**Kick-off: wall-climbing water-jet robot**

We are a young company selling to ship-repair yards and tank contractors, who still strip rust and paint with hand lances from staging. We need a remote-controlled robot that climbs the steel, does it with high-pressure water and takes the slurry away. The first units must reach users soon, and their comments will change the drawings. Plan for 60 a year and a build cost under €30,000 each.

What users need:

- Clean a band at least 280 mm wide, and climb vertical steel at 7 m/min or more.
- Carry 80 kg of hanging hoses and tether on wet steel.
- Work on hulls and tanks of 12 m radius or more, and cross weld beads 3 mm high.
- Weigh no more than 120 kg without hoses. Stay within 800 mm long, 950 mm wide and 400 mm high, for yard lifts and our transport case.
- Stay on the wall when power or water fails, and take a fall-arrest line.
- Go on and come off the steel with hand tools, without power, while a hoist carries the weight.
- Run the jets only while the suction is working.

What it connects to:

- The yard's pump: 2,800 bar, up to 45 L/min, with a 9/16 inch high-pressure fitting.
- The vacuum unit's hose, which slips over a 70 mm spigot.
- Our ground cabinet: 48 V DC, 1,200 W, CAN and a two-channel stop circuit.

It works outdoors in salt spray, grit and its own slurry. Electrical enclosures must meet IP65. Yards will service it themselves, so a damaged drive has to come off without opening the electronics.

The designer's answer:

## What hangs on the wall

At the mass limit, robot and hoses weigh (120 + 80) × 9.81 = 1,960 N. Wet steel may give a friction of only 0.5, so twice the weight needs 7.8 kN of pull. That pull must survive a power cut. It also makes turning hard, so turning sizes the drive.

| Choice | Taken | Rejected | Why it loses |
|---|---|---|---|
| Holding on | Permanent magnets | Suction | 7.8 kN at 0.2 bar needs 0.39 m², half the allowed footprint, and fails with the pump |
| | | Electromagnets | Let go in a power cut |
| Running gear | Four rubber-tyred wheels | Magnetic tracks | Every link joint works in slurry |
| Drive | One motor a side, chains to both wheels | One motor per wheel | Two more motors, reducers and drives; a slipping wheel's torque is lost |
| Frame | Side modules on pivots | Rigid frame | Stands on three wheels at a weld bead |
| Head | Floating on castors | Fixed to the frame | In a 12 m tank the wall under the rotor lies 306²/24,000 = 3.9 mm further away |

## Magnets beside the wheels

Each wheel has its own unit: seven neodymium blocks, 55 × 32 × 30 mm, in a Halbach row under an 8 mm steel yoke. The yoke hangs from the outer axle bearing's block, so part of the pull goes straight into the axle and the rest through the side plates. A shim sets the gap to 10 mm.

A bulge of 10 m radius needs a factor of two as well. The head's springs push back with 400 N, so each unit must pull (7,840 + 400) / 4 = 2,060 N there. Five blocks of 35 mm would give 1,650 N, which holds only 1.6 times the limit weight. Bearing, tyre and housing leave no room for taller or wider blocks, so each row is longer and reaches 49 mm further toward the robot's middle. That makes it 7 × 32 / (5 × 35) = 1.28 times as strong.

I estimate 2,620 N a unit on flat steel, and 2,110 N on the bulge. Four units hold (10,480 − 400) × 0.5 = 5.0 kN, 2.6 times the limit weight, and 2.05 times on the bulge. These pulls must be measured. The yoke's inner end hangs free and bends at 145 MPa in a hollow, where the pull is greatest; its steel yields at 235.

The load also tries to peel the nose off. Hoses at 272 mm and the body at about 150 mm give 390 N m. Over the 380 mm wheelbase that takes 1.0 kN from the upper wheels' 5.0 kN.

## Four wheels on a wall that isn't flat

Each module turns ±5° on a 35 mm shaft. Two 103 N/mm springs, 87 mm either side of the pivot, centre it. With the head's springs helping, the stiffness is 3,740 N m/rad, and the hoses lean the centre frame by 785 × 0.141 / 3,740 = 0.030 rad, or 1.7°.

The magnets sit outboard of the tyres, so they bend the shaft. With a turn added I allow 810 N m, which is 192 MPa at 35 mm diameter. Tempered 420 bar at 800 MPa bears that once, but the 1.5 mm root fillet about doubles it, so fatigue in salt water must be worked out before release.

## Torque for the turn, not the climb

- Climbing: 1,960 × 0.08 / 2 = 78 N m a side.
- Skid turn at friction 0.7, with 2,620 − 100 N on each wheel: 0.7 × 2,520 × (190/360) × 2 × 0.08 = 149 N m more.
- Total: 227 N m.

A 400 W servo gives 1.27 N m. A 100:1 reducer and 15:28 chains make 187:1, so about 200 N m after losses, 300 at peak. Turns use the peak. A robot that turns half the time and climbs the other half heats its motors like a steady √((227² + 78²) / 2) = 170 N m. On flat steel the reducer sees 227 × 15/28 = 122 N m against its rated 130. If one wheel takes everything, its chain pulls 227 / 0.0567 = 4.0 kN; it breaks at 17.8 kN.

In a 10 m hollow the magnets pull harder, 3,200 N a unit, and a turn takes 0.7 × 3,100 × (190/360) × 2 × 0.08 + 78 = 261 N m. That puts 140 N m on the reducer, over its rating but under its peak of 200; its maker must allow this for half the working time, or a stronger one is needed. The motors then heat like a steady 193 N m, close to their 200, so their heat must be measured.

The 160 mm wheels run at 16 rpm, or 8.1 m/min. When power goes, spring-applied brakes must hold 78 / 187 = 0.42 N m at each motor; their torque is still to be specified.

## A head that rides the steel

Four ball castors carry the hood and keep the nozzles 20 mm from the wall. They roll any way, so turns don't drag them. The head lifts ±20 mm on four posts and tilts ±5° in a gimbal, though near the top of the lift the chain guards end the tilt early.

Recoil at 45 L/min is 0.75 kg/s × 748 m/s = 560 N. Suction at 0.2 bar gives 20,000 × π × 0.17² = 1.8 kN, and four springs add 4 × 4.3 × 23 = 400 N. Suction is therefore a condition for jetting: two separate vacuum switches must both close before the cabinet lets the pump deliver.

## 2,800 bar through a turning joint

A bought swivel feeds four arms with eight nozzles, the outermost at 158 mm radius: a 316 mm band. A third 400 W servo turns them at 1,000 rpm through a 3:1 belt. At full travel the robot advances 8 mm a turn, 2 mm for each arm.

At the wall of a small bore in a thick block, 280 MPa of water makes a stress difference of 2 × 280 = 560 MPa. Annealed 316 would yield, so hub and nozzle blocks are cold-drawn bar at 700 MPa. Where bores cross, the stress is higher and cracks could start, so both are autofrettaged: 560 MPa, put on once, yields the skin of the bores and leaves it in compression, by 2 × 560 − 700 = 420 MPa. The cone seats are finished afterwards. Joints seal on 60° metal cones, and weep holes at the arms' seats show a leak.

## Sixty a year, and drawings that will move

The cost aim and expected changes rule out expensive tooling. Bumpers come in two hands, 120 of each a year, so they are printed. Only rubber pieces need moulds, and the two plastic shells simple forming tools.

| Pieces | Material | Process | What it asks of the shape |
|---|---|---|---|
| Side plates, carrier | 6061-T6 | Laser, then mill | Flat, one thickness |
| Rails, boxes, gimbal, carriage | 6061-T6 | Milling | Rounded inside corners |
| Covers, housings | 5052-H32 | Laser, fold, powder coat | 2 mm sheet, open folds |
| Axles, drive and pivot shafts | 420 | Turning | Stepped rounds |
| Hood | 304 | Laser, roll, TIG | Flat rings and one rolled strip |
| Hub, nozzle blocks | 316, cold-drawn | Milling, autofrettage | Straight bores from flat faces |
| Bumpers | PA12 | Powder printing | 3 mm walls with posts and rib built in |
| Central cover; chain guards | ASA; PC | Vacuum forming | Drafted walls |
| Tyres; hood seals | NR; EPDM | Rubber moulding | Sections that leave a two-part mould |

Motors, reducers, drives, chains, bearings, swivel, nozzles, castors and magnets are bought.

## Leads and slurry

Three servo drives sit in a milled, gasketed box; their heat leaves through its floor. Every lead from the rest of the robot plugs into a sealed socket on that box, and the tether into one on the rear junction box. Motor cables pass through a grommet with slack for the pivot, and the rotor's hang in bows for the lift. The stop channels run straight to the drives' torque-off inputs.

## Assembly and getting it off the wall

Modules, boxes and rotor drive are built separately, then joined to the centre frame. Hood and rotor follow from below, magnets late because they grab tools, and the central cover last. To remove a module, lift off the central cover and unplug the module's two leads. Then take off its bumpers, its guard with the lower housing, its magnet units, which cover some of the rocker bars' screws, the rocker bars and the pivot's cap, and undo one M8 screw at the pivot. A loose magnet unit can crush a hand against steel, so each must wear a 40 mm wooden cover, strapped over its face, from before its screws are undone until they are tight again; that leaves a pull of about 130 N. Each robot needs four such covers, with their straps; they aren't in the model yet. Only 9 mm is free under the magnets, so the robot must first be propped up on timber.

Four M12 jack screws, reached through the bumpers, open the magnet gap to 40 mm. I estimate 130 N a unit there. Friction is then only 4 × 130 × 0.5 = 260 N, so a hoist must carry the weight first. The jack screws are wound in turn, a few turns each, which is slow but needs no power.

## Check against the brief

- **Band 280 mm:** met, 316 mm.
- **Speed 7 m/min:** met, 8.1 m/min.
- **80 kg of hoses:** met on paper on the flat, factor 2.6. Not shown on a bulge: 2.05 barely passes the two needed, on estimated pulls, and a wheel on a bead widens the gap. Magnet pull to be tested in both places; below two, the magnet rows must grow.
- **12 m radius, 3 mm beads:** met on paper. The magnet guards keep about 9 − 1.5 (tyre sink) − 3.1 (curvature at the worst heading) = 4.4 mm, and the hood's clamp ring 8 mm. Much higher beads will stop it.
- **120 kg:** the pieces add up to about 108 kg, above the 90 kg first assumed; to be weighed.
- **Size:** met, 688 × 828 × 332 mm.
- **Power or water failure:** the magnets need no power, and the brakes' torque must be specified; both to be tested. The brakes have no hand release, so a dead robot comes off on its jacks.
- **Fall arrest:** the 26 mm handle slots in the outer plates take the line; strength to be tested.
- **Hand tools:** jacks provided; to be tested.
- **Jets only with suction:** to be tested. The robot has the two switches, but the cabinet must act on them, and the hood seal is untried on a wall.
- **2,800 bar, 45 L/min:** to be tested. The swivel works at its full rating, and crossing bores see more than 560 MPa. Autofrettage works against cracks there, but only pressure cycles will show how long hub and nozzle blocks last.
- **Pump and hose fittings:** met, 9/16 inch swivel inlet and 70 mm suction outlet.
- **1,200 W:** met when climbing. Travel takes 1,960 × 0.135 / 0.84 = 315 W and the rotor up to 400 W, before motor losses. All three motors cannot run at full rating together, so turns under jetting must be slowed; the model has no such limit yet.
- **48 V, CAN, two-channel stop:** met, with 48 V CANopen drives and both channels on their torque-off inputs.
- **IP65:** sealed boxes and sockets; to be tested.
- **Salt, grit and slurry:** not shown. The magnets sit in sealed pans, but the 420 shafts and zinc-coated sprockets can rust; a salt-spray test must settle their steel or coating, and a trial in gritty slurry must show how chains and seals wear.
- **Damaged drive off, electronics shut:** met; the whole module comes off, but its magnet units must come off first, which is slow.
- **€30,000:** not costed, and open until the parts list is priced. One motor a side, laser-cut plates, printed bumpers and catalogue drive parts serve it.

One more weak spot is the rail joints. Half of 810 N m on two dowels 31 mm apart is 13 kN each, 260 MPa in shear on 8 mm pins. Plain 316 may yield there and let a module tilt off its tyres, so the pins are hardened stainless. The joints still need a proof load that covers this.

design.py (build123d, millimetres) builds the pieces and their assembly, and ends with product, the parts list, where each made piece names the folder of its shop programs. Its other words: bodies: what moves as one, the first standing still; joins: how the copies of a body hold; joints: a tree, each at 0 in the pose drawn; stops: copies that meet at the end of a range; couples: gears, screws, belts and cables; rolls: how it runs on the floor; springs: their two ends; cables: drawn only; order: each copy with the way it comes from, and how far; show: about six seconds of the product at work; along: threaded on before the wire is fixed; carries: the load of its use; yearly: how many are made in a year; spec: the ratings, loads, sizes and flows of such a product; drives: what moves each axis; tools: tool points with their payload; tolerances: datums, sizes and fits that matter, by piece. Part 1 of 4:

FILE: design.py
"""Magnetic wall-climbing water-jet robot.

x runs from nose to tail, z away from the wall; the left side is -y. "Out" is a distance from the centre line.
Pieces of the side modules lie with their own z pointing outward and their own y pointing up.
"""
import math
from collections import defaultdict, namedtuple
from contextlib import contextmanager
from functools import cache

from build123d import *


# ---- Threads and keys
PITCH = {3: 0.5, 4: 0.7, 5: 0.8, 6: 1.0, 8: 1.25, 10: 1.5, 12: 1.75, 16: 1.5, 20: 1.5}
CLEARANCE = {3: 3.4, 4: 4.5, 5: 5.5, 6: 6.6, 8: 9, 10: 11}
KEY = {14: (5, 5, 3, 2.3), 20: (6, 6, 3.5, 2.8), 25: (8, 7, 4, 3.3)}  # DIN 6885 by shaft: width, height, depth in shaft, depth in hub
LEAD_IN = 0.5
EDGE_BREAK = 0.3  # on cut edges that a hand meets; the side plates and the carrier get it on the mill, and are drawn square

# ---- Side module: plates and gable
PLATE_T, SHEET_T, BEND_R = 8, 2, 3
INNER_OUT, OUTER_OUT = 268, 348  # the two outside faces of the pair of plates
MID_OUT = (INNER_OUT + OUTER_OUT) / 2
PLATE_GAP = OUTER_OUT - INNER_OUT - 2 * PLATE_T
PLATE_END, OUTER_SILL, INNER_SILL = 290, 50, 34  # sills
ARCH_X, ARCH_Z, ARCH_R = 110, 70, 10  # arch between the wheels
TIE_Z, TIE_L, TIE_T, TIE_SCREW_COUNT, TIE_SCREW_PITCH = 93, 200, 12, 6, 36  # tie plate between the wheels, behind the lower housing
TIE_PINS, TIE_PIN_HOLE = [(-TIE_SCREW_PITCH, TIE_Z), (TIE_SCREW_PITCH, TIE_Z)], 4.3  # they set it on the inner plate until its screws are in
TOP_Z, CROWN_R, CROWN_FLAT, SLOPE = 330, 80, 10, 31.5
NOSE_X, TAIL_X, NOSE_R = -292, 298, 6
CHIN_Z, CHIN_IN, CHIN_LOW = 69, 25, 42
ARM_END_X, ARM_Z, ARM_TOP_R, ARM_LOW_R = 274, 246, 8, 14
COVER_OUT, COVER_LAP_X, COVER_TAB_Z, COVER_GAP = 206, -58, 152, 0.5
PANEL_Z = 170  # lower edge of the gable's side panel
REAR_PANEL_X = 180
VENTS, VENT_X, VENT_PITCH, VENT_OUT, VENT_L, VENT_W, VENT_SLANT = 20, 59, 9.6, 291, 29, 4, 29
HANDLE = [(-293, 158, 12), (-311, 186, 25), (-300, 229, 40), (-146, 323, 32), (-98, 291, 40)]  # corners and radii
HANDLE_SLOT, HANDLE_SLOT_W, HANDLE_CHAMFER = [(-278, 199), (-137, 286)], 26, 1
SPACERS, SPACER_D = [(-274, 164), (-91, 222), (91, 222), (274, 164)], 16
ARM_END_L, ARM_SCREWS, ARM_PINS = 24, [(261, 316), (261, 261)], [(268, 294), (268, 283)]
ARM_PIN_HOLE = 4.1  # in the plates, which the pivot tube and the reducer's pilots set to each other; the pins are tight in the arm's end only
FLOOR_X, FLOOR_SCREW_X, FLOOR_SCREW_Y = 178, 255, 12
ARM_END_NOTCH = (13, 38, 9)  # depth, height, corner radius
CLEAT_W, CLEAT_T, CLEAT_PITCH = 20, 10, 11
CLEAT_X = {"nose": -255, "crown": -72, "arm": 223, "tail": 250}
CROWN_SCREW_X, SPARE_THREADS, PUSH_OFF_R = 17, [(134, 144), (160, 144)], 28

# ---- Side module: housing, guard and bumpers
HOUSING_OUT, HOUSING_TOP, HOUSING_LOW, BUMPER_X = 396, 128, 15, 222
BUMPER_END, BUMPER_CORNER, BUMPER_EDGE, BUMPER_CHIN, BUMPER_HEEL_R, BUMPER_WALL = 344, 36, 8, 42, 18, 3
BUMPER_SCREW, BUMPER_POST_L = (264, 99), 40
BUMPER_TONGUE, BUMPER_RIB_Z = (283, 103), 84
BRACKET_X, BRACKET_W, BRACKET_OUT, BRACKET_TOP, BRACKET_LOW, BRACKET_R, BRACKET_CHAMFER = 203, 34, 414, 204, 24, 20, 1
BRACKET_SLOT = (20, 54, 155, 13)  # width, from, to, depth
BRACKET_FOOT_HOLE = (42, 4)  # height, diameter
BRACKET_SCREWS, BRACKET_PIN_Z = (135, 146), 186
HOUSING_SCREW_OUT, HOUSING_SCREW_X = 382, 10
ROD_D, ROD_OUT, ROD_Z, ROD_SPIGOT, ROD_SEAT = 16, 397, 187, 14, 8

# ---- Travel drive
AXLE_X, WHEEL_D, WHEEL_W, WHEEL_OUT, RIM_D = 190, 160, 50, 281, 148
AXLE_Z, AXLE_D, AXLE_HEAD, WHEEL_BOSS = WHEEL_D / 2, 25, 32, 40
WHEEL_HOLES, WHEEL_DISH = (9, 47, 25), (46, 134, 41)  # count, radius, diameter; inside, outside, depth
BEARING_D, BEARING_W, BEARING_STOP = 52, 15, 46  # 6205
INNER_BEARING_OUT, BEARING_FLOAT = 262, 1
SEAT_FLANGE, SEAT_FLANGE_T, SEAT_D, SEAT_L, SEAT_BOLT_R = 88, 10, 62, 22, 36
BLOCK_W, BLOCK_T, BLOCK_TOP, BLOCK_SCREW, YOKE_BOLT_X, YOKE_BOLT_SUNK = 112, 28, 113, (48, 23), 35, 1.5
BLOCK_PIN_D, BLOCK_PIN_DEPTH, BLOCK_SLOT_L = 5, 10, 6
CHAIN_PITCH, CHAIN_LINKS, CHAIN_ROLLER, CHAIN_INSIDE, CHAIN_W, CHAIN_H = 12.7, 62, 8.51, 7.75, 14.5, 11.8  # 08B-1: breaks at 17.8 kN, pulls 2.0 kN in a turn
DRIVE_TEETH, WHEEL_TEETH, IDLER_TEETH, TOOTH_W = 15, 28, 13, 7.2
SPROCKET_OUT, SPROCKET_L, SPROCKET_HUB, SPACER_RING_D = 230, 27, 46, 33
IDLER_ALONG, IDLER_PRESS, IDLER_TRAVEL = 72, 8, (6, 42)  # from the drive sprocket; how far it presses a new chain in; from and to, which takes up 2 % of wear
IDLER_BEARING, IDLER_POST_D, IDLER_SHOULDER, IDLER_KEYHOLE = (10, 30, 9), 24, 15, 9  # 6200
T_NUT = (12, 18, 7)  # DIN 508 M10: tongue, foot, height of each
CUP_R, CUP_L, CUP_DEPTH, CUP_T, CUP_DRAFT = 66.5, 168, 45, 2, 3  # chain guard, inside
CUP_POSTS, CUP_SLOT, LOBE_R = (74, 13), (88, 10), 71
SHIELD_POSTS, SHIELD_LOW, SHIELD_GAP = [(-14, 169), (0, 169), (14, 169), (0, 308), (124, 260)], 162, 3  # its posts also bar the gaps at the guards' ends to a finger
SHAFT_D, BOSS_OUT = 25, 346
BOSS, BOSS_CROWN, BOSS_HOLES = (36, 3), (26, 5), (6, 5, 6)  # the drive shaft's head and its crown: diameter, height; its two holes: radius, diameter, depth
WASHER_D, WASHER_T, PIVOT_WASHER_T = 34, 6, 3
REDUCER_RATIO, REDUCER_R, REDUCER_OFFSET, REDUCER_PILOT, REDUCER_SCREW_R, REDUCER_FACE = 100, 56, 40, 46, 42, 76
HOLLOW_SHAFT_D, HOLLOW_SHAFT_OUT = 38, INNER_OUT - 1
SERVO_W, SERVO_PILOT, SERVO_BOLT_R, SERVO_SHAFT, SERVO_SHAFT_L, SERVO_FLANGE = 60, 50, 35, 14, 30, 8  # 60 mm servo flange
TRAVEL_SERVO_L, ROTOR_SERVO_L = 134, 106
GROMMET_ALONG, GROMMET_D, GROMMET_PITCH = 97, 28, 9

# ---- Magnets
# Each unit pulls 2620 N on a flat wall, 3200 N in a hollow of 10 m radius and 2110 N on such a bulge. The tyres then sink about 1.5,
# which leaves 7.5 under the guards on the flat and 4.3 in the hollow: the robot crosses weld beads up to 4 high.
MAGNET, MAGNET_GAP, MAGNET_OUT, MAGNET_END = (32, 55, 30), 10, 363, 8
MAGNET_ROW = ("Pole", "Cross", "Pole", "Cross", "Pole", "Cross", "Pole")  # a Halbach row: each block's field lies a quarter turn on from the last, toward the wall or along it
YOKE, GUARD_T, GUARD_RAMP, GUARD_BEND_R, GUARD_SCREW_Y = (241, 56, 8), 1, 9, 1.5, 16
YOKE_IN = 24.5  # from the axle to the yoke's middle, toward the robot's middle
YOKE_Z = MAGNET_GAP + MAGNET[2]
SHIM_T = OUTER_SILL - YOKE_Z - YOKE[2]
# Four jack screws set the robot on steel and take it off: run right down, they open the gap to 40, where a unit pulls 130 N.
# They stand in line with the magnets and beyond them, so each bears 22 % of its side's pull at least, however unevenly they are wound.
JACK_X, JACK_M, JACK_L, JACK_LIFT, JACK_KEYHOLE, JACK_WAY = 300, 12, 100, 30, 13, 21
JACK_BLOCK = (248, 289, 314, 90)  # x of its back, its step and its toe; its top
JACK_BOLTS, JACK_PINS = [(257, 81), (279, 60)], [(257, 60), (279, 81)]  # crosswise; the dowels bear 5 kN each, 100 MPa in shear
SHEAR_PIN = (8, 28)  # dowels of the jack blocks and the side rails

# ---- Side pivots
PIVOT_Z, PIVOT_D, PIVOT_COLLAR, PIVOT_ROOT_R, PIVOT_RANGE = 131, 35, 43, 1.5, 5
PIVOT_FLANGE, PIVOT_FLANGE_T, PIVOT_SPIGOT_L, PIVOT_HOLLOW = 76, 8, 10, (26, 64)  # the hollow's diameter and depth
PIVOT_BOLT_R, PIVOT_BOLT_COUNT, PIVOT_BOLT_STEP = 30, 6, 54  # none lies at the bottom, where the rail clears the hood
TUBE_D, TUBE_END, TUBE_BORE, TUBE_RECESS, TUBE_BORE_L, BUSH_L, BUSH_FLANGE = 60, 55, 39, 48, 62, 26, 2
ROCKER_X, ROCKER_OUT, ROCKER_W, ROCKER_T, ROCKER_ENDS, ROCKER_SCREW_X = 87, 200, 25, 20, (183, 351), 6.5
ROCKER_SPRING = dict(wire=6, outer=35, coils=4.5, free=66)  # 103 N/mm: the full hose load leans the centre frame 1.7 degrees on a wall, and 2.5 overhead
ROCKER_SEAT_D, ROCKER_SEAT_T, ROCKER_GUIDE, ROCKER_SPIGOT, ROCKER_TRAVEL = 35, 3, (22, 9), 14, 8.1
ROCKER_STEP = (19, 8)  # in the bar's end, under the seat: how far out it reaches, depth

# ---- Centre frame
CARRIER_Z, CARRIER_T = 126, 10
DECK_Z = CARRIER_Z + CARRIER_T
CARRIER_FRONT = [(-263, 54, 14), (-318, 84, 26), (-275, 218, 12), (-221, 218, 8), (-195, 166, 15)]  # right half: corners and radii
CARRIER_WINDOW = [(-226, 93, 6), (-293, 93, 9), (-252, 214, 5), (-196, 118, 8)]
CARRIER_HOLES, CARRIER_HOLE_D = [(-231, 63), (-246, 9)], 4
CARRIER_OUT, CARRIER_REAR, CARRIER_SLOT = 214, 236, (89, 46)
REAR_WINDOW_AT, REAR_WINDOW_D, JUNCTION_WINDOW_D = (140, 136), 76, 44
OPENING = (58, 62, 43)  # half length and half width at the swivel, half length at the motor
MEMBER_X, MEMBER_T, MEMBER_H, MEMBER_SCREWS = 76, 12, 45, (60, 135, 160)
RAIL_OUT, RAIL_T, RAIL_LOW, RAIL_HOLES = 202, 32, 101, ((178, 194), (145, 172))
LOOP_X, LOOP_Y, LOOP_Z, LOOP_R, LOOP_D, LOOP_WALL = 210, 90, 272, 36, 20, 2
FOOT_D, FOOT_T, FOOT_SPIGOT = 28, 8, 16

# ---- Central cover
CANOPY_TOP, CANOPY_EDGE, CANOPY_LOW, CANOPY_T = 249, 217, 210, 3
CANOPY_CROWN = (-222, 173, 173, 66)  # front, rear, half width, corner
CANOPY_RIM = (-247, 198, 198, 82)
RECESS_L, RECESS_W, RECESS_DEPTH, RECESS_TAPER, RECESS_HOLE = 146, 108, 34, 3, 72
CANOPY_SCREW, STAY_SCREW_X = (-112, 164), 118
CANOPY_NOTCH = (88, 180)  # width and start of the notch for the suction outlet
LAMP_X, LAMP_D, LAMP_H, LAMP_THREAD = -198, 42, 12, 22
STAY_W, STAY_SCREW_Y, STAY_SCREW_Z, CLINCH_HOLE = 110, 45, 170, 5.4

# ---- Electrics
BOX_X, BOX, BOX_WALL, BOX_FLOOR, BOX_POST, LID_T = -160, (128, 180, 64), 7, 10, 7, 4
GASKET_T, GASKET_W, REBATE_W, REBATE_DEPTH = 3, 4, 4.5, 2
JUNCTION_AT, JUNCTION, JUNCTION_GLAND_Z = (150, -136), (64, 64, 64), 188
PORT_PITCH, PORT_Z, ROTOR_PORT_X, SOCKET_Z = 28, (158, 185), -138, 182
Connector = namedtuple("Connector", "panel across mate body")  # thread in the wall, hexagon, coupling thread, diameter of the plug
CONNECTORS = {"Power": Connector(16, 21, 17, 21), "Encoder": Connector(16, 19, 12, 19), "Sensor": Connector(16, 19, 12, 19), "Link": Connector(20, 27, 23, 26)}
SOCKET_THREAD, SOCKET_H, PLUG_L, PLUG_BEND, PLUG_ARM = 8, 14, 55, 30, 30
DRIVE, DRIVE_PITCH, DRIVE_SCREW_X = (72, 36, 22), 44, 32
HEADER, HEADER_Y, HEADER_Z = (5, 12, 9), 11, 16  # the drives' keyed sockets
DRIVE_PLUG_L, DRIVE_PLUG_TONGUE, DRIVE_PLUG_GRIP = 14, (4, 10, 7), 0.1
BOARD, BOARD_POST_X, BOARD_POST_L, PLUG_INSET, PLUG_PITCH = (104, 142, 1.6), 36, 28, 6, 32
INLET_AT, TETHER_PLUG_AT, SWITCH_PLUGS_X, LAMP_PLUG_X = (14, -33), (-10, -47), (-23, -3), -25  # on the board; 40 stays free before the inlet's mouth
POWER_D, SIGNAL_D, SENSOR_D, LINK_D, CORE_D = 7, 6, 4, 10, 2  # cables
SWITCH_AT, SWITCH_WINDOW, BOX_WINDOW = (18, -104), (76, 40), (100, 110)
STAND_PIPE, STAND_PIPE_NOSE, STAND_PIPE_PORT, BLEED = (18, 40, 9), (13, 9), (3, 5.8), (1.5, 26)  # diameter, height, bore; diameter, length; diameter, depth; diameter, height

# ---- Floating head
HOOD_R, HOOD_WALL, HOOD_LOW, HOOD_TOP, HOOD_LID_T = 172, 2, 12, 74, 4
SLEEVE_T, SLEEVE_TOP, WEB_T, AIR_NOTCHES = 2.5, 38, 3, (16, 8, 4)  # the hood's seal; count, width and height of its notches
SHOE_R, SHOE_W, SHOE_H, SHOE_SOLE, SHOE_BEVEL, SHOE_PIP = 189, 10, 7, 2, 4.5, (7.8, 2)  # the ring on which that seal slides
SEAL_SPRING = dict(wire=0.7, outer=9, coils=5, free=22)  # sixteen press the shoe on the wall with 130 N, and with 60 N when it has dropped 6
BAND_Z, BAND_W, BAND_T, BAND_BITE, BAND_ANGLE = 31, 12, 0.7, 0.5, 250
BRIM_R, BRIM_Z, BRIM_T = 221, 18, 5
BRIM_INSIDE = 178  # the gap lets the seal up the wall, and keeps the suction off the skirt
RIM_R, RIM_T, RIM_SEGMENTS, RIM_NOTCH, RIM_CORNER, SKIRT_INSIDE = 252, 3, 30, (10, 15), 4, 205
SEAL_R, SEAL_T = 256, 3
CURTAIN_R, CURTAIN_T = 243, (3, 1.5)  # at root and tip
CLAMP_T, CLAMP_ARC, CLAMP_BEVEL, SKIRT_SCREW_R, SKIRT_SCREW_ANGLE = 4, 68, 2, 212.5, 28
# Four ball castors roll every way, and bear 500 N each at 0.2 bar of suction and 1000 N at 0.4. They meet a 4 high bead at 37 degrees from any side;
# the head would tip from 43. A swivelling wheel that meets it as gently has no room between hood and rim.
CASTOR_R, CASTOR_ANGLE, CASTOR_BALL, CASTOR_CUP, CASTOR_H = 213, 48, 40, 56, 47
CASTOR_NOSE, CASTOR_STEM = (45, 13.6), (10, 16)  # diameter and height of the cup's lower edge; thread and length
CASTOR_PLATE_W, CASTOR_PLATE_T, CASTOR_PLATE_END, GUSSET_T, GUSSET_END = 61, 5, 227, 3, 217
SPRING_AT, SPRING_SEAT_Z = (190, 78), 34
# Four springs press with 400 N: twice the head's weight, and half of what they carry, so that the robot stands on its tyres off steel. The jets run only
# while 2000 N of suction hold the head against their 560 N. At the bottom of the lift 3 mm and 50 N are left, which the hood's screws take up and let off.
HEAD_SPRING = dict(wire=3.6, outer=36, coils=10, free=107)
SPRING_SEAT_D, SPRING_SEAT_T, SPRING_SPIGOT, SPRING_SPIGOT_L = 38, 4, 27, 16
RISER_X, PIPE_D, PIPE_WALL, MITRE_Z, OUTLET_RISE, OUTLET_L = 131, 70, 2, 150, 18, 136
LIFT, TILT = 20, 5

# ---- Gimbal and rotor
POST_AT, POST_D, POST_HEAD, POST_SEAT = (58, 92), 16, 24, 2
GUIDE_D, GUIDE_COLLAR, GUIDE_COLLAR_L = 22, 26, 14
CARRIAGE_Z, CARRIAGE = DECK_Z + LIFT, (144, 214, 24)
CARRIAGE_WAIST, CARRIAGE_NOTCH = 68, 42
GIMBAL_Z, RING, RING_BORE, LEDGE_GAP = 172, (96, 110, 18), (72, 74), 4.2
PIN_D, PIN_SEAT, PIN_BUSH, PIN_BUSH_L, KEEPER_X = 8, 7.97, 10, 7, 8.5  # the pins' seats take an undersize reamer
CASE_TOP, CASE_ROOF, CASE_WALL, CASE_R, CASE_NOSE = 116, 10, 6, 53, 37
CASE_SCREWS = [(-40, -40), (40, -40), (-40, 58), (40, 58), (-28, 147), (28, 147)]
SWIVEL_BLOCK, SWIVEL_LEDGE, SWIVEL_BLOCK_TOP, SWIVEL_BOLT, SWIVEL_BOLT_SUNK, CLAMP_GAP = 70, 47, 180, 26, 4, 0.2
SWIVEL_D, SWIVEL_FLANGE, SWIVEL_FLANGE_T, SWIVEL_TOP, SWIVEL_SHAFT, SEAL_LAND, WATER_D = 50, 58, 6, 214, 20, 18, 5
INLET_AF, INLET_TOP = 30, 234
BELT_PITCH, BELT_TEETH, BELT_W, MOTOR_TEETH, SPINDLE_TEETH, PULLEY_Z, PULLEY_W = 5, 85, 15, 18, 54, 86, 18  # HTD 5M
BELT_TAKE_UP = 0.75  # each way
CASE_PLUG_AT, CASE_DRAIN_D = (100, 93), 5  # y and z
SEAL_BOSS, SEAL_BOSS_T, SEAL_BOSS_L, SHAFT_SEAL_W = (100, 40, 30), 3, 6, 7  # flange, spigot, seat of the shaft seal
HUB_W, HUB_H, HUB_BOLT, JET_Z, JET_ANGLE = 70, 30, 17, 41, 45
FLANGE_D, FLANGE_T, FLANGE_PILOT, FLANGE_PILOT_L, FLANGE_GAP = 66, 10, 24, 5, 0.5
SPIDER_T, SPIDER_ARM_W, SPIDER_MIDDLE, SPIDER_HUB_SCREW, SPIDER_BLOCK_SCREW = 6, (22, 34), 80, 29, (156, 8)
NIPPLE_D, NIPPLE_L, COLLAR_D, COLLAR, WEEP_D = 9.53, 117, 13, (5, 18.5), 2  # the collar from and to, behind the nipple's tip
JET_BLOCK, NOZZLE_R, NOZZLE_Z = (48, 30, 30), (143, 158), 20
# Water ports seal metal to metal on a 60 degree cone: thread and its length, depth of the floor, the seat's mouth, the bore, the tip that enters
Port = namedtuple("Port", "m thread floor seat bore tip")
ARM_PORT = Port(20, 13.5, 16, 6.6, 3.2, 5.5)  # 3/8 inch high-pressure port, metric gland
SHAFT_PORT = Port(0, 0, 6, 9.7, WATER_D, 7.1)  # 9/16 inch high-pressure seat
NOZZLE_PORT = Port(8, 9, 11, 5, 3, 3.8)


def tan(degrees):
    return math.tan(math.radians(degrees))


def polar(radius, degrees):
    return Vector(radius * math.cos(math.radians(degrees)), radius * math.sin(math.radians(degrees)))


def centres(r1, r2, n1, n2, pitch, links):
    """Distance between two wheels at which a loop of so many pitches is taut."""
    c = links * pitch / 3
    for _ in range(40):
        a = math.asin((r2 - r1) / c)
        c = (links - n1 * (0.5 - a / math.pi) - n2 * (0.5 + a / math.pi)) * pitch / (2 * math.cos(a))
    return c


DRIVE_R, WHEEL_R, IDLER_R = (CHAIN_PITCH / 2 / math.sin(math.pi / n) for n in (DRIVE_TEETH, WHEEL_TEETH, IDLER_TEETH))
# A sprocket, the heading at which the chain meets it, the angle by which it turns the chain, and the run that follows; a sprocket outside the loop has a negative radius
Leg = namedtuple("Leg", "centre r teeth heading turn run")


def chain_legs(c, press=IDLER_PRESS):
    """The chain's way clockwise round drive sprocket, idler and wheel sprocket; the first lies at the origin, the last at x = c."""
    splay = math.degrees(math.asin((WHEEL_R - DRIVE_R) / c))
    idler = polar(IDLER_ALONG, splay) + polar(DRIVE_R + IDLER_R - press, splay + 90)
    wheels, runs = [(Vector(), DRIVE_R, DRIVE_TEETH), (idler, -IDLER_R, IDLER_TEETH), (Vector(c, 0), WHEEL_R, WHEEL_TEETH)], []
    for (a, r1, _), (b, r2, _) in zip(wheels, wheels[1:] + wheels[:1]):
        span, lean = b - a, math.asin((r2 - r1) / (b - a).length)
        runs.append((math.degrees(math.atan2(span.Y, span.X) + lean), span.length * math.cos(lean)))
    return [Leg(centre, r, teeth, before, (after - before) % (-360 if r > 0 else 360), run) for (centre, r, teeth), (before, _), (after, run) in zip(wheels, runs[-1:] + runs, runs)]


def pitches(legs):
    return sum(abs(leg.turn) / 360 * leg.teeth + leg.run / CHAIN_PITCH for leg in legs)


def chain_centres():
    c = CHAIN_LINKS * CHAIN_PITCH / 3
    for _ in range(8):
        c += (CHAIN_LINKS - pitches(chain_legs(c))) * CHAIN_PITCH / 2
    return c


# ---- Sizes that follow from the above
CHAIN_C = chain_centres()
CHAIN_DIP = math.degrees(math.acos(AXLE_X / CHAIN_C))
CHAIN_SPLAY = math.degrees(math.asin((WHEEL_R - DRIVE_R) / CHAIN_C))
DRIVE_Z = AXLE_Z + AXLE_X * tan(CHAIN_DIP)
RUN_ANGLE = -CHAIN_DIP - CHAIN_SPLAY  # of the rear chain's lower run
TOP_RUN_ANGLE = CHAIN_SPLAY - CHAIN_DIP
IDLER_AT, IDLER_SLOT_AT = (Vector(0, DRIVE_Z) + polar(IDLER_ALONG, TOP_RUN_ANGLE) + polar(DRIVE_R + IDLER_R - press, TOP_RUN_ANGLE + 90) for press in (IDLER_PRESS, sum(IDLER_TRAVEL) / 2))
IDLER_SLOT_L = IDLER_TRAVEL[1] - IDLER_TRAVEL[0]
IDLER_SLOTS = [Location((e * IDLER_SLOT_AT.X, IDLER_SLOT_AT.Y), (0, 0, e * TOP_RUN_ANGLE)) for e in (-1, 1)]
CHAIN_ROWS = {-1: SPROCKET_OUT + SPROCKET_L - TOOTH_W / 2, 1: SPROCKET_OUT + TOOTH_W / 2}  # how far out the front and the rear chain run
GROMMET_AT = (-AXLE_X + polar(GROMMET_ALONG, RUN_ANGLE).X, AXLE_Z - polar(GROMMET_ALONG, RUN_ANGLE).Y)
CUP_POSTS_AT = [tuple(Vector(AXLE_X, AXLE_Z) - polar(CUP_POSTS[0], RUN_ANGLE) + polar(s * CUP_POSTS[1], RUN_ANGLE + 90))[:2] for s in (-1, 1)]
MOTOR_R, SPINDLE_R = (n * BELT_PITCH / 2 / math.pi for n in (MOTOR_TEETH, SPINDLE_TEETH))
MOTOR_Y = centres(MOTOR_R, SPINDLE_R, MOTOR_TEETH, SPINDLE_TEETH, BELT_PITCH, BELT_TEETH)
CROWN_X = CROWN_R * tan(SLOPE / 2)  # from the crown's tangent point to its corner
CLEAT_L = PLATE_GAP - 0.4
HUB_TOP = JET_Z + HUB_H / 2
FLANGE_Z = HUB_TOP + FLANGE_GAP


def cone_length(wide, narrow):
    return (wide - narrow) / 2 / tan(30)


def tip_depth(port):
    """How far under a port's face the tip of the seated cone lies."""
    return port.floor + cone_length(port.seat, port.tip)


JET_BLOCK_R = HUB_W / 2 + NIPPLE_L - 2 * tip_depth(ARM_PORT)


def gable(x, under=0):
    """Height of the orange cover's slope at x, or of a line so far under it."""
    return TOP_Z - max(-x - CROWN_X, x - CROWN_FLAT - CROWN_X) * tan(SLOPE) - under / math.cos(math.radians(SLOPE))


def gable_x(z, end, under=0):
    """Where that line has the height z, toward the nose (-1) or the tail (1)."""
    return end * ((TOP_Z - z - under / math.cos(math.radians(SLOPE))) / tan(SLOPE) + CROWN_X) + (CROWN_FLAT if end > 0 else 0)


# Outer skins of the folded pieces, clockwise, with the inside radius of each bend
NOSE_SKIN = [(NOSE_X + CHIN_IN, CHIN_LOW, 0), (NOSE_X, CHIN_Z, NOSE_R), (NOSE_X, gable(NOSE_X), NOSE_R), (-CROWN_X, TOP_Z, CROWN_R - SHEET_T)]
GABLE_SKIN = [*NOSE_SKIN, (CROWN_FLAT + CROWN_X, TOP_Z, CROWN_R - SHEET_T), (TAIL_X, gable(TAIL_X), NOSE_R), (TAIL_X, HOUSING_TOP + 1, 0)]
ARM_SKIN = [*NOSE_SKIN, (ARM_END_X - ARM_TOP_R, TOP_Z, 0)]
REAR_SKIN = [(REAR_PANEL_X, gable(REAR_PANEL_X), 0), *GABLE_SKIN[-2:]]
HOUSING_SKIN = [(OUTER_OUT + COVER_GAP, HOUSING_TOP, 0), (HOUSING_OUT, HOUSING_TOP, BEND_R), (HOUSING_OUT, HOUSING_LOW, 0)]
GUARD_X, GUARD_LOW = YOKE[0] / 2 + GUARD_T, -MAGNET[2] - GUARD_T
GUARD_SKIN = [(GUARD_X, YOKE[2], 0), (GUARD_X, GUARD_LOW + GUARD_RAMP, GUARD_BEND_R), (GUARD_X - GUARD_RAMP, GUARD_LOW, GUARD_BEND_R),
              (GUARD_RAMP - GUARD_X, GUARD_LOW, GUARD_BEND_R), (-GUARD_X, GUARD_LOW + GUARD_RAMP, GUARD_BEND_R), (-GUARD_X, YOKE[2], 0)]
GUARD_W = YOKE[1] + 2 * GUARD_T
STAY_SKIN = [(MEMBER_X + MEMBER_T, STAY_SCREW_Z - 10, 0), (MEMBER_X + MEMBER_T, CANOPY_TOP - CANOPY_T, BEND_R), (STAY_SCREW_X + 12, CANOPY_TOP - CANOPY_T, 0)]

# ================================================================ Features
UP, DOWN = (Align.CENTER, Align.CENTER, Align.MIN), (Align.CENTER, Align.CENTER, Align.MAX)
X, Y, Z = Vector(1, 0, 0), Vector(0, 1, 0), Vector(0, 0, 1)


def at(point, way=Z, x_dir=None):
    """A place on a face, with its z pointing out of the face."""
    return Location(Plane(origin=point, x_dir=x_dir or (Y if abs(Vector(way).X) > 0.9 else Vector(way).cross(X).cross(Vector(way))), z_dir=way))


def on(points, z, way=Z):
    return [at((x, y, z), way) for x, y, *_ in points]


def corners(x, y):
    return [(-x, -y), (x, -y), (x, y), (-x, y)]


def ring_of(radius, count, first=0):
    return [tuple(polar(radius, first + k * 360 / count))[:2] for k in range(count)]


def drill(places, d, depth):
    with Locations(*places):
        Cylinder(d / 2, depth, align=DOWN, mode=Mode.SUBTRACT)


def tap(places, m, depth):
    """A blind thread, with its tapping drill three pitches deeper."""
    drill(places, m, depth)
    drill(places, round(m - PITCH[m], 1), depth + 3 * PITCH[m])


def lead_in(places, d, size=LEAD_IN):
    with Locations(*places):
        Cone(d / 2, d / 2 + size, size, align=DOWN, mode=Mode.SUBTRACT)


def bore(places, d, depth):
    drill(places, d, depth)
    lead_in(places, d)


def countersink(places, m, depth):
    """For an ISO 10642 screw."""
    drill(places, CLEARANCE[m], depth)
    lead_in(places, CLEARANCE[m], 1.12 * m - CLEARANCE[m] / 2)


def break_edges(sheet, t):
    """Breaks the cut edges on both faces of a sheet of thickness t."""
    normals = defaultdict(list)
    for face in sheet.faces():
        for edge in face.edges():
            normals[edge].append(face.normal_at(edge @ 0.5))
    chamfer([edge for edge, n in normals.items() if abs(n[0].dot(n[-1])) < 0.5 and abs(edge.length - t) > 0.01], EDGE_BREAK)


def water_port(places, port, depth):
    """Thread, flat floor and seat, and the bore to that depth."""
    if port.m:
        drill(places, port.m, port.thread)
        drill(places, round(port.m - PITCH[port.m], 1), port.floor)
    with Locations(*[place * Pos(0, 0, -port.floor) for place in places]):
        Cone(port.bore / 2, port.seat / 2, cone_length(port.seat, port.bore), align=DOWN, mode=Mode.SUBTRACT)
    drill(places, port.bore, depth)


def outline(points):
    """A sketch through corners (x, y, radius)."""
    with BuildSketch(mode=Mode.PRIVATE) as sketch:
        turn = sum(a[0] * b[1] - a[1] * b[0] for a, b in zip(points, [*points[1:], points[0]]))
        Polygon(*[p[:2] for p in (points if turn > 0 else points[::-1])], align=None)
        for x, y, *radius in points:
            if radius and radius[0]:
                fillet(sketch.vertices().sort_by_distance((x, y, 0))[0], radius[0])
    return sketch.sketch


def rounded(length, width, radius):
    return outline([(x, y, radius) for x, y in corners(length / 2, width / 2)])


def oblong(length, width):
    """A slot along y."""
    with BuildSketch(mode=Mode.PRIVATE) as sketch:
        SlotOverall(length, width, rotation=90)
    return sketch.sketch


def folded(skin, t):
    """The section of a sheet whose outer skin runs clockwise through these corners."""
    ways = [(Vector(b[:2]) - Vector(a[:2])).normalized() for a, b in zip(skin, skin[1:])]
    inside = []
    for (x, y, r), before, after in zip(skin, [ways[0], *ways], [*ways, ways[-1]]):
        p = Vector(x, y) + (before + after).cross(Z) * (t / (1 + before.dot(after)))
        inside.append((p.X, p.Y, r))
    return outline([(x, y, r and r + t) for x, y, r in skin] + inside[::-1])


def half_section(points):
    """A sketch of (diameter, z) corners, to revolve about z."""
    return Plane.XZ * outline([(d / 2, *rest) for d, *rest in points])


def steps(*rows, inside=False, c=LEAD_IN):
    """Corners of a stepped round, from rows (diameter, from z, to z), with each outside corner chamfered."""
    sign, points = -1 if inside else 1, []
    for k, (d, z0, z1) in enumerate(rows):
        low = k == 0 or sign * (d - rows[k - 1][0]) > 2 * c
        high = k == len(rows) - 1 or sign * (d - rows[k + 1][0]) > 2 * c
        points += [(d - sign * 2 * c, z0), (d, z0 + c)] if low else [(d, z0)]
        points += [(d, z1 - c), (d - sign * 2 * c, z1)] if high else [(d, z1)]
    return points


def turned(outside, inside=None):
    """The half section between a stepped outside and a stepped bore."""
    return half_section(steps(*outside) + (steps(*inside, inside=True)[::-1] if inside else [(0, outside[-1][2]), (0, outside[0][1])]))


def key_seat(shaft, z, length, side):
    """Cuts a keyway on the +x or the -x side of a shaft."""
    width, _, depth, _ = KEY[shaft]
    extrude(Plane.YZ.offset(side * (shaft / 2 - depth)) * Pos(0, z) * oblong(length, width), side * (depth + 1), mode=Mode.SUBTRACT)


def key_slot(shaft, twin=False):
    """Cuts a keyway on the +x side of a bore, or on both sides."""
    width, _, _, depth = KEY[shaft]
    Box((shaft / 2 + depth) * (1 + twin), width, 400, align=(Align.CENTER if twin else Align.MIN, Align.CENTER, Align.CENTER), mode=Mode.SUBTRACT)


def loop(r1, r2, c):
    """A sketch round two circles, at the origin and at x = c."""
    a = 90 + math.degrees(math.asin((r2 - r1) / c))
    far = Vector(c, 0)
    with BuildSketch(mode=Mode.PRIVATE) as sketch:
        with BuildLine():
            ThreePointArc(polar(r1, a), (-r1, 0), polar(r1, -a))
            Line(polar(r1, -a), far + polar(r2, -a))
            ThreePointArc(far + polar(r2, -a), (c + r2, 0), far + polar(r2, a))
            Line(far + polar(r2, a), polar(r1, a))
        make_face()
    return sketch.sketch


def other_hand(part, about):
    with BuildPart() as p:
        add(part)
        mirror(about=about, mode=Mode.REPLACE)
    return p.part


# ================================================================ Side module: plates and covers
def cleat_place(which):
    """Middle of a cleat under the orange skin, and the skin's slope there."""
    x, tilt = CLEAT_X[which], {"nose": SLOPE, "crown": SLOPE, "arm": 0, "tail": -SLOPE}[which]
    return Vector(x, gable(x) if tilt else TOP_Z) + polar(SHEET_T + CLEAT_T / 2, tilt - 90), tilt


def cleat_screws(*which):
    return [tuple(middle + polar(s * CLEAT_PITCH / 2, tilt))[:2] for middle, tilt in map(cleat_place, which) for s in (-1, 1)]


AXLES = [(-AXLE_X, AXLE_Z), (AXLE_X, AXLE_Z)]
REDUCER_SCREWS, PUSH_OFF_THREADS = ([(x, DRIVE_Z + z) for x, z in ring] for ring in (ring_of(REDUCER_SCREW_R, 4), ring_of(PUSH_OFF_R, 2, 45)))
TIE_SCREWS = [((k - (TIE_SCREW_COUNT - 1) / 2) * TIE_SCREW_PITCH, TIE_Z) for k in range(TIE_SCREW_COUNT)]
BLOCK_SCREWS = [(x + dx, z + dz) for x, z in AXLES for dx, dz in corners(*BLOCK_SCREW)]
BLOCK_PINS = [(x + s * BLOCK_SCREW[0], z) for x, z in AXLES for s in (-1, 1)]
SEAT_SCREWS = [(x + dx, z + dz) for x, z in AXLES for dx, dz in ring_of(SEAT_BOLT_R, 4, 45)]


def both_ends(*points):
    return [(s * x, z) for s in (-1, 1) for x, z in points]


def both_sides(*points):
    return [(x, s * y) for s in (-1, 1) for x, y in points]


def plate_rear(sill, under):
    """Lower edge, tail and arm of a side plate, anticlockwise."""
    return [(-PLATE_END, sill, 4), (-ARCH_X, sill, 3), (-ARCH_X, ARCH_Z, ARCH_R), (ARCH_X, ARCH_Z, ARCH_R), (ARCH_X, sill, 3), (PLATE_END, sill, 4), (PLATE_END, gable(PLATE_END, under), 6),
            (gable_x(ARM_Z, 1, under), ARM_Z, 0.5), (ARM_END_X, ARM_Z, ARM_LOW_R), (ARM_END_X, TOP_Z - SHEET_T, ARM_TOP_R),
            (-(CROWN_R - SHEET_T - 0.5) * tan(SLOPE / 2) + 1, TOP_Z - SHEET_T, CROWN_R - SHEET_T)]


def plate_holes(face, way):
    """What both side plates have; the screws enter at the given face."""
    countersink(on(SPACERS + TIE_SCREWS + ARM_SCREWS + REDUCER_SCREWS, face, way), 6, PLATE_T)
    countersink(on(cleat_screws("arm", "tail"), face, way), 3, PLATE_T)
    drill(on(ARM_PINS, face, way), ARM_PIN_HOLE, PLATE_T)
    bore(on([(0, DRIVE_Z)], PLATE_T - face, -way), REDUCER_PILOT, PLATE_T)
    bore(on([(0, PIVOT_Z)], PLATE_T - face, -way), TUBE_END, PLATE_T)
    tap([at((s * ROCKER_X + e * ROCKER_SCREW_X, ARCH_Z, PLATE_T / 2), -Y) for s, e in corners(1, 1)], 4, 12)  # rocker bars


def handle_slot():
    """Carrying handle and fall-arrest eye."""
    a, b = map(Vector, HANDLE_SLOT)
    with BuildSketch(mode=Mode.PRIVATE) as sketch:
        SlotCenterPoint((a + b) / 2, b, HANDLE_SLOT_W)
    return sketch.sketch


@cache
def make_outer_plate_left():
    under = SHEET_T + COVER_GAP
    lap = COVER_LAP_X - 2
    with BuildPart() as p:
        with BuildSketch():
            add(outline([*plate_rear(OUTER_SILL, 0)[:-1], (gable_x(TOP_Z - SHEET_T, -1, under), TOP_Z - SHEET_T, CROWN_R - SHEET_T), (lap, gable(lap, under), 0), (lap - 2, gable(lap - 2), 0),
                         (HANDLE[-1][0], gable(HANDLE[-1][0]) + 6, HANDLE[-1][2]), *HANDLE[-2:0:-1], (-PLATE_END, *HANDLE[0][1:])]))
            add(handle_slot(), mode=Mode.SUBTRACT)
        extrude(amount=PLATE_T)
        chamfer([e for face in p.faces().filter_by(Plane.XY) for e in face.inner_wires()[0].edges()], HANDLE_CHAMFER)
        plate_holes(PLATE_T, Z)
        countersink(on(cleat_screws("nose", "crown"), PLATE_T), 3, PLATE_T)
        drill(on(AXLES, PLATE_T), BEARING_STOP, PLATE_T)
        drill(on(BLOCK_SCREWS + both_ends(BUMPER_SCREW, *JACK_BOLTS, *[(BRACKET_X, z) for z in BRACKET_SCREWS]), PLATE_T), 6, PLATE_T)  # M6
        drill(on(BLOCK_PINS + both_ends((BRACKET_X, BRACKET_PIN_Z)), PLATE_T), 5, PLATE_T)  # dowels
        drill(on(both_ends(*JACK_PINS), PLATE_T), SHEAR_PIN[0], PLATE_T)  # dowels
        drill(on(SPARE_THREADS, PLATE_T), 6, PLATE_T)  # M6, for a camera's bracket
        drill(on(PUSH_OFF_THREADS, PLATE_T), 4, PLATE_T)  # M4, to push the reducer out of its seat; two bright screws keep them clean
        tap([at((CROWN_SCREW_X, TOP_Z - SHEET_T, PLATE_T / 2), Y)], 3, 8)
    return p.part


@cache
def make_outer_plate_right():
    return other_hand(make_outer_plate_left(), Plane.XY)


@cache
def make_inner_plate_left():
    under = SHEET_T + COVER_GAP
    nose = -PLATE_END + 1
    with BuildPart() as p:
        with BuildSketch():
            add(outline([(nose, INNER_SILL, 4), *plate_rear(INNER_SILL, under)[1:-1], (gable_x(TOP_Z - SHEET_T, -1, under), TOP_Z - SHEET_T, CROWN_R - SHEET_T), (nose, gable(nose, under), 8)]))
            with Locations(*AXLES):
                Circle(LOBE_R)  # closes the chain guards
            with Locations(*IDLER_SLOTS):
                RectangleRounded(T_NUT[0] + 0.4, IDLER_SLOT_L + T_NUT[1] + 1, 0.5, mode=Mode.SUBTRACT)
        extrude(amount=PLATE_T)
        plate_holes(0, -Z)
        bore(on(AXLES, 0, -Z), SEAT_D, PLATE_T)
        drill(on(SEAT_SCREWS, PLATE_T), 6, PLATE_T)  # M6
        drill(on(both_ends(*CUP_POSTS_AT) + SHIELD_POSTS, PLATE_T), 5, PLATE_T)  # M5
        drill(on(both_ends(BUMPER_TONGUE), PLATE_T), CLEARANCE[5], PLATE_T)
        drill(on(TIE_PINS, PLATE_T), TIE_PIN_HOLE, PLATE_T)
        drill(on([GROMMET_AT], PLATE_T), GROMMET_D, PLATE_T)
    return p.part


@cache
def make_inner_plate_right():
    return other_hand(make_inner_plate_left(), Plane.XY)


def vent_places():
    return [(VENT_X + k * VENT_PITCH, VENT_OUT - COVER_OUT) for k in range(VENTS)]


COVER_CHIN_W = INNER_OUT - 1 - COVER_OUT
COVER_STRIP_W = INNER_OUT - SHEET_T - COVER_OUT
COVER_NOSE_W = OUTER_OUT - PLATE_T - COVER_GAP - COVER_OUT
COVER_W, COVER_SLIT_X = OUTER_OUT - COVER_OUT, CROWN_FLAT / 2
CROWN_SCREW = (CROWN_SCREW_X, COVER_W - PLATE_T / 2)


@cache
def make_cover_left():
    """Nose, gable and the arm's vented top, from one blank. z = 0 is its inner edge."""
    corner = (Align.MIN, Align.MIN, Align.MIN)
    with BuildPart() as p:
        extrude(folded(ARM_SKIN, SHEET_T), COVER_W)
        with Locations((COVER_SLIT_X, 0, 0)):
            Box(400, 400, INNER_OUT - COVER_OUT, align=corner, mode=Mode.SUBTRACT)
        extrude(folded(GABLE_SKIN, SHEET_T), COVER_STRIP_W)
        with Locations(Location((COVER_LAP_X, gable(COVER_LAP_X), COVER_NOSE_W), (0, 0, SLOPE))):
            Box(400, 600, 20, align=(Align.MAX, Align.CENTER, Align.MIN), mode=Mode.SUBTRACT)  # clears the handle
        with Locations((NOSE_X, HOUSING_TOP, 0)):
            Box(SHEET_T, COVER_TAB_Z - HOUSING_TOP, COVER_W, align=corner)  # laps the outer plate's edge under the handle
        with Locations((-400, 0, COVER_CHIN_W)):
            Box(400, HOUSING_TOP + 1, 100, align=corner, mode=Mode.SUBTRACT)  # clears the bumper
        with BuildSketch(Plane.XZ.offset(-TOP_Z)):
            with Locations(*vent_places()):
                SlotOverall(VENT_L, VENT_W, rotation=90 - VENT_SLANT)
            with Locations(CROWN_SCREW):
                Circle(CLEARANCE[3] / 2)
        extrude(amount=SHEET_T, mode=Mode.SUBTRACT)
        break_edges(p.part, SHEET_T)
    return p.part


@cache
def make_cover_right():
    return other_hand(make_cover_left(), Plane.XY)


@cache
def make_gable_panel():
    tip, r = PANEL_Z + 2, CROWN_R - SHEET_T
    nose, tail, top = gable_x(tip, -1, SHEET_T), gable_x(tip, 1, SHEET_T), TOP_Z - SHEET_T
    with BuildPart() as p:
        extrude(outline([(nose, PANEL_Z), (tail - 2, PANEL_Z), (tail - 2, gable(tail - 2, SHEET_T)), (gable_x(top, 1, SHEET_T), top, r), (gable_x(top, -1, SHEET_T), top, r), (nose, tip)]), SHEET_T / 2, both=True)
    return p.part


REAR_PANEL_W = COVER_NOSE_W - COVER_STRIP_W - COVER_GAP


@cache
def make_rear_panel():
    with BuildPart() as p:
        extrude(folded(REAR_SKIN, SHEET_T), REAR_PANEL_W / 2, both=True)
    return p.part


@cache
def make_cleat():
    """Welded under the orange skin."""
    with BuildPart() as p:
        Box(CLEAT_W, CLEAT_T, CLEAT_L)
        tap([at((x * CLEAT_PITCH / 2, 0, s * CLEAT_L / 2), Z * s) for x in (-1, 1) for s in (-1, 1)], 3, 9)
    return p.part


ARM_MIDDLE = Vector(ARM_END_X - ARM_END_L / 2, (ARM_Z + TOP_Z) / 2)


@cache
def make_arm_end():
    x, z = ARM_END_L / 2, (TOP_Z - ARM_Z) / 2 - SHEET_T
    with BuildPart() as p:
        extrude(outline([(-x, -z), (x, -z, ARM_LOW_R - SHEET_T), (x, z, ARM_TOP_R), (-x, z)]), PLATE_GAP / 2, both=True)
        extrude(Pos(-x, 0) * rounded(2 * ARM_END_NOTCH[0], *ARM_END_NOTCH[1:]), PLATE_GAP / 2, both=True, mode=Mode.SUBTRACT)  # saves weight
        for s in (-1, 1):
            tap(on([Vector(q) - ARM_MIDDLE for q in ARM_SCREWS], s * PLATE_GAP / 2, Z * s), 6, 14)
            drill(on([Vector(q) - ARM_MIDDLE for q in ARM_PINS], s * PLATE_GAP / 2, Z * s), 4, 10)
            tap([at((FLOOR_SCREW_X - ARM_MIDDLE.X, -z, s * FLOOR_SCREW_Y), -Y)], 4, 9)
    return p.part


@cache
def make_arm_floor():
    """Closes the arm under the motor.."""
    with BuildPart() as p:
        with BuildSketch():
            with Locations(((FLOOR_X - FLOOR_SCREW_X + 7) / 2, 0)):
                RectangleRounded(FLOOR_SCREW_X + 7 - FLOOR_X, CLEAT_L, 2)
        extrude(amount=SHEET_T)
        drill(on([(0, -FLOOR_SCREW_Y), (0, FLOOR_SCREW_Y)], SHEET_T), CLEARANCE[4], SHEET_T)
    return p.part

@cache
def make_spacer():
    with BuildPart() as p:
        revolve(turned([(SPACER_D, 0, PLATE_GAP)]), Axis.Z)
        tap([at((0, 0, 0), -Z), at((0, 0, PLATE_GAP))], 6, 14)
    return p.part


@cache
def make_tie_plate():
    """Joins the two side plates into a channel, which stays square when the tyres scrub in a turn.."""
    with BuildPart() as p:
        Box(TIE_L, TIE_T, PLATE_GAP)
        tap([at((x, 0, s * PLATE_GAP / 2), Z * s) for x, _ in TIE_SCREWS for s in (-1, 1)], 6, 14)
        drill([at((x, 0, -PLATE_GAP / 2), -Z) for x, _ in TIE_PINS], 4, 10)
    return p.part


# ================================================================ Side module: housing, guard and bumpers
HOUSING_L = 2 * BUMPER_X - 1
HOUSING_SCREWS = [s * BRACKET_X + dx for s in (-1, 1) for dx in (-HOUSING_SCREW_X, HOUSING_SCREW_X)]


@cache
def make_lower_housing():
    """Its own x points outward, and its z runs along the robot."""
    with BuildPart() as p:
        extrude(folded(HOUSING_SKIN, SHEET_T), HOUSING_L / 2, both=True)
        break_edges(p.part, SHEET_T)
        drill([at((HOUSING_SCREW_OUT, HOUSING_TOP, x), Y) for x in HOUSING_SCREWS], CLEARANCE[5], SHEET_T)
    return p.part


@cache
def make_guard_bracket():
    """Its own x points outward from the plate, and its z runs along the robot."""
    out, leg = BRACKET_OUT - OUTER_OUT, HOUSING_OUT - OUTER_OUT
    width, low, high, depth = BRACKET_SLOT
    with BuildPart() as p:
        extrude(outline([(0, HOUSING_TOP), (leg, HOUSING_TOP, 5), (leg, BRACKET_LOW), (out, BRACKET_LOW, 8), (out, BRACKET_TOP, BRACKET_R), (0, BRACKET_TOP)]), BRACKET_W / 2, both=True)
        chamfer(p.faces().filter_by(Plane.XY).edges(), BRACKET_CHAMFER)
        with BuildSketch(Plane.YZ.offset(out)):
            with Locations(((low + high) / 2, 0)):
                RectangleRounded(high - low, width, 3.5)  # round corners
        extrude(amount=-depth, mode=Mode.SUBTRACT)
        drill([at((out - depth, z, 0), X) for z in BRACKET_SCREWS], CLEARANCE[6], out)
        drill([at((out, BRACKET_FOOT_HOLE[0], 0), X)], BRACKET_FOOT_HOLE[1], out - leg)
        drill([at((0, BRACKET_PIN_Z, 0), -X)], 5, 10)
        for s in (-1, 1):
            bore([at((ROD_OUT - OUTER_OUT, ROD_Z, s * BRACKET_W / 2), Z * s)], ROD_SPIGOT, ROD_SEAT)
            tap([at((HOUSING_SCREW_OUT - OUTER_OUT, HOUSING_TOP, s * HOUSING_SCREW_X), -Y)], 5, 11)
        drill([at((ROD_OUT - OUTER_OUT, ROD_Z, BRACKET_W / 2))], CLEARANCE[6], BRACKET_W)
    return p.part


ROD_END = ROD_SEAT - 1
ROD_L = 2 * (BRACKET_X - BRACKET_W / 2 + ROD_END)


@cache
def make_guard_rod():
    with BuildPart() as p:
        revolve(turned([(ROD_SPIGOT - 0.08, 0, ROD_END), (ROD_D, ROD_END, ROD_L - ROD_END), (ROD_SPIGOT - 0.08, ROD_L - ROD_END, ROD_L)]), Axis.Z)
        tap([at((0, 0, 0), -Z), at((0, 0, ROD_L))], 6, 14)
    return p.part


def bumper_body(wall):
    """The bumper's outside, or the room within its wall."""
    length, width, height = BUMPER_END - BUMPER_X - wall, HOUSING_OUT - INNER_OUT - wall, HOUSING_TOP - HOUSING_LOW - wall
    corner, chin = BUMPER_CORNER - 0.6 * wall, BUMPER_CHIN + 0.4 * wall
    with BuildPart(mode=Mode.PRIVATE) as p:
        extrude(outline([(0, wall), (length - corner, wall), (length, wall + corner), (length, width - corner), (length - corner, width), (0, width)]), height)
        chamfer([e for e in p.edges().group_by(Axis.Z)[-1] if e.center().X > 1 and e.center().Y > wall + 1], BUMPER_EDGE - 0.6 * wall)
        extrude(Plane.XZ * outline([(0, 0), (length - chin, 0, 0 if wall else BUMPER_HEEL_R), (length + height, chin + height), (0, chin + height)]), 200, both=True, mode=Mode.INTERSECT)
    return p.part


@cache
def make_bumper_a():
    """Rear right and front left. Its origin is the corner toward the robot's middle."""
    back, side, width = PLATE_END + 0.5 - BUMPER_X, OUTER_OUT + 0.5 - INNER_OUT, HOUSING_OUT - INNER_OUT
    screw = at((BUMPER_SCREW[0] - BUMPER_X, width, BUMPER_SCREW[1] - HOUSING_LOW), Y)
    tongue = Vector(BUMPER_TONGUE[0] - BUMPER_X, PLATE_T, BUMPER_TONGUE[1] - HOUSING_LOW)
    jack = Vector(JACK_X - BUMPER_X, MAGNET_OUT - INNER_OUT, HOUSING_TOP - HOUSING_LOW)
    with BuildPart() as p:
        add(bumper_body(0))
        add(bumper_body(BUMPER_WALL), mode=Mode.SUBTRACT)
        with BuildPart():  # a rib takes a knock to the plates' ends
            with Locations((back, 0, BUMPER_RIB_Z - HOUSING_LOW)):
                Box(200, 400, BUMPER_WALL - 0.5, align=(Align.MIN, Align.CENTER, Align.CENTER))
            add(bumper_body(0), mode=Mode.INTERSECT)
        Box(back, side, 200, align=(Align.MIN, Align.MIN, Align.MIN), mode=Mode.SUBTRACT)  # clears the plates
        with Locations(screw):
            Cylinder(11, HOUSING_OUT - OUTER_OUT - BUMPER_POST_L, align=DOWN)
        countersink([screw], 6, 10)
        t = tongue.X - 8
        extrude(Plane.XY.offset(tongue.Z) * outline([(t, PLATE_T), (back, PLATE_T), (back, 1), (back + 8, 1), (back + 8, PLATE_T + 14), (t, PLATE_T + 14)]), 12, both=True)  # lies behind the inner plate
        drill([at(tongue, -Y)], 6, 14)  # heat-set insert M5
        way = Pos(jack.X - JACK_WAY / 2, jack.Y) * Rot(0, 0, 90) * oblong(2 * JACK_WAY, JACK_WAY)
        extrude(way, BUMPER_RIB_Z + BUMPER_WALL - HOUSING_LOW, mode=Mode.SUBTRACT)  # rib and chin slide past the jack screw
        drill([at(jack)], JACK_KEYHOLE, BUMPER_WALL)  # for the jack screw's key; a flush plug closes it
    return p.part


@cache
def make_bumper_b():
    return other_hand(make_bumper_a(), Plane.XZ)


# ================================================================ Running gear
AXLE_OUT = SPROCKET_OUT + 0.5  # the inner end stays short of the washer, so that the screw clamps the stack
HUB_OUT = INNER_BEARING_OUT + BEARING_W
OUTER_BEARING_OUT = OUTER_OUT + BEARING_FLOAT
# Middle, length and DIN 6885 form. Each sprocket has two square-ended keys (B) in open keyways, kept by its end washer: under 110 MPa at the drive's peak
AXLE_KEYS = [(AXLE_OUT + 12.5, 25, "B"), (WHEEL_OUT + WHEEL_W / 2, 45, "A")]
SHAFT_KEYS = [(AXLE_OUT + 16, 32, "B"), (MID_OUT, 63, "A")]
KEY_SIDES = {"A": (1,), "B": (1, -1)}


def key_seats(shaft, keys):
    """Middle, length and side of each keyway, from the shaft's inner end."""
    return [(out - AXLE_OUT, length + KEY[shaft][0] * (form == "B"), side) for out, length, form in keys for side in KEY_SIDES[form]]


@cache
def make_axle():
    """Draws out with its block, and the wheel then drops from between the plates."""
    head = OUTER_BEARING_OUT + BEARING_W - AXLE_OUT
    with BuildPart() as p:
        revolve(turned([(AXLE_D, 0, head), (AXLE_HEAD, head, head + 6)]), Axis.Z)
        tap([at((0, 0, 0), -Z)], 8, 20)
        for seat in key_seats(AXLE_D, AXLE_KEYS):
            key_seat(AXLE_D, *seat)
    return p.part


RIM_Z = (WHEEL_OUT - HUB_OUT, WHEEL_OUT + WHEEL_W - HUB_OUT)


def wheel_blank():
    with BuildPart(mode=Mode.PRIVATE) as p:
        revolve(turned([(WHEEL_BOSS, 0, RIM_Z[0]), (RIM_D, *RIM_Z)], [(AXLE_D, 0, RIM_Z[1])]), Axis.Z)
    return p.part


@cache
def make_wheel_hub():
    (z0, z1), (count, radius, d) = RIM_Z, WHEEL_HOLES
    with BuildPart() as p:
        add(wheel_blank())
        with BuildSketch(Plane.XY.offset(z0)):
            Circle(WHEEL_DISH[1] / 2)
            Circle(WHEEL_DISH[0] / 2, mode=Mode.SUBTRACT)
        extrude(amount=WHEEL_DISH[2], mode=Mode.SUBTRACT)
        drill(on(ring_of(radius, count), z1), d, WHEEL_W)
        key_slot(AXLE_D)
    return p.part


@cache
def make_tyre():
    """80 Shore A, vulcanised onto the hub's blasted and primed rim."""
    with BuildPart() as p:
        revolve(half_section([(RIM_D, -WHEEL_W / 2), (WHEEL_D, -WHEEL_W / 2, 3), (WHEEL_D, WHEEL_W / 2, 3), (RIM_D, WHEEL_W / 2)]), Axis.Z)
    return p.part


SEAT_OUT = INNER_OUT - SEAT_FLANGE_T
CIRCLIP_GROOVE = (55, INNER_BEARING_OUT - SEAT_OUT - 2.15, INNER_BEARING_OUT - SEAT_OUT)  # DIN 472, 52


@cache
def make_bearing_housing():
    stop = HUB_OUT - SEAT_OUT
    with BuildPart() as p:
        revolve(turned([(SEAT_FLANGE, 0, SEAT_FLANGE_T), (SEAT_D - 0.04, SEAT_FLANGE_T, SEAT_L)], [(BEARING_D, 0, stop), (BEARING_STOP, stop, SEAT_L)]), Axis.Z)
        drill([at((0, 0, CIRCLIP_GROOVE[2]))], CIRCLIP_GROOVE[0], CIRCLIP_GROOVE[2] - CIRCLIP_GROOVE[1])
        countersink(on(ring_of(SEAT_BOLT_R, 4, 45), 0, -Z), 6, SEAT_FLANGE_T)
    return p.part


def block_slot():
    """Takes the block's second dowel. It points at the first, so any block fits any plate, and both dowels bear the magnets' pull."""
    return Pos(BLOCK_SCREW[0], 0) * Rot(0, 0, 90) * oblong(BLOCK_SLOT_L, BLOCK_PIN_D)
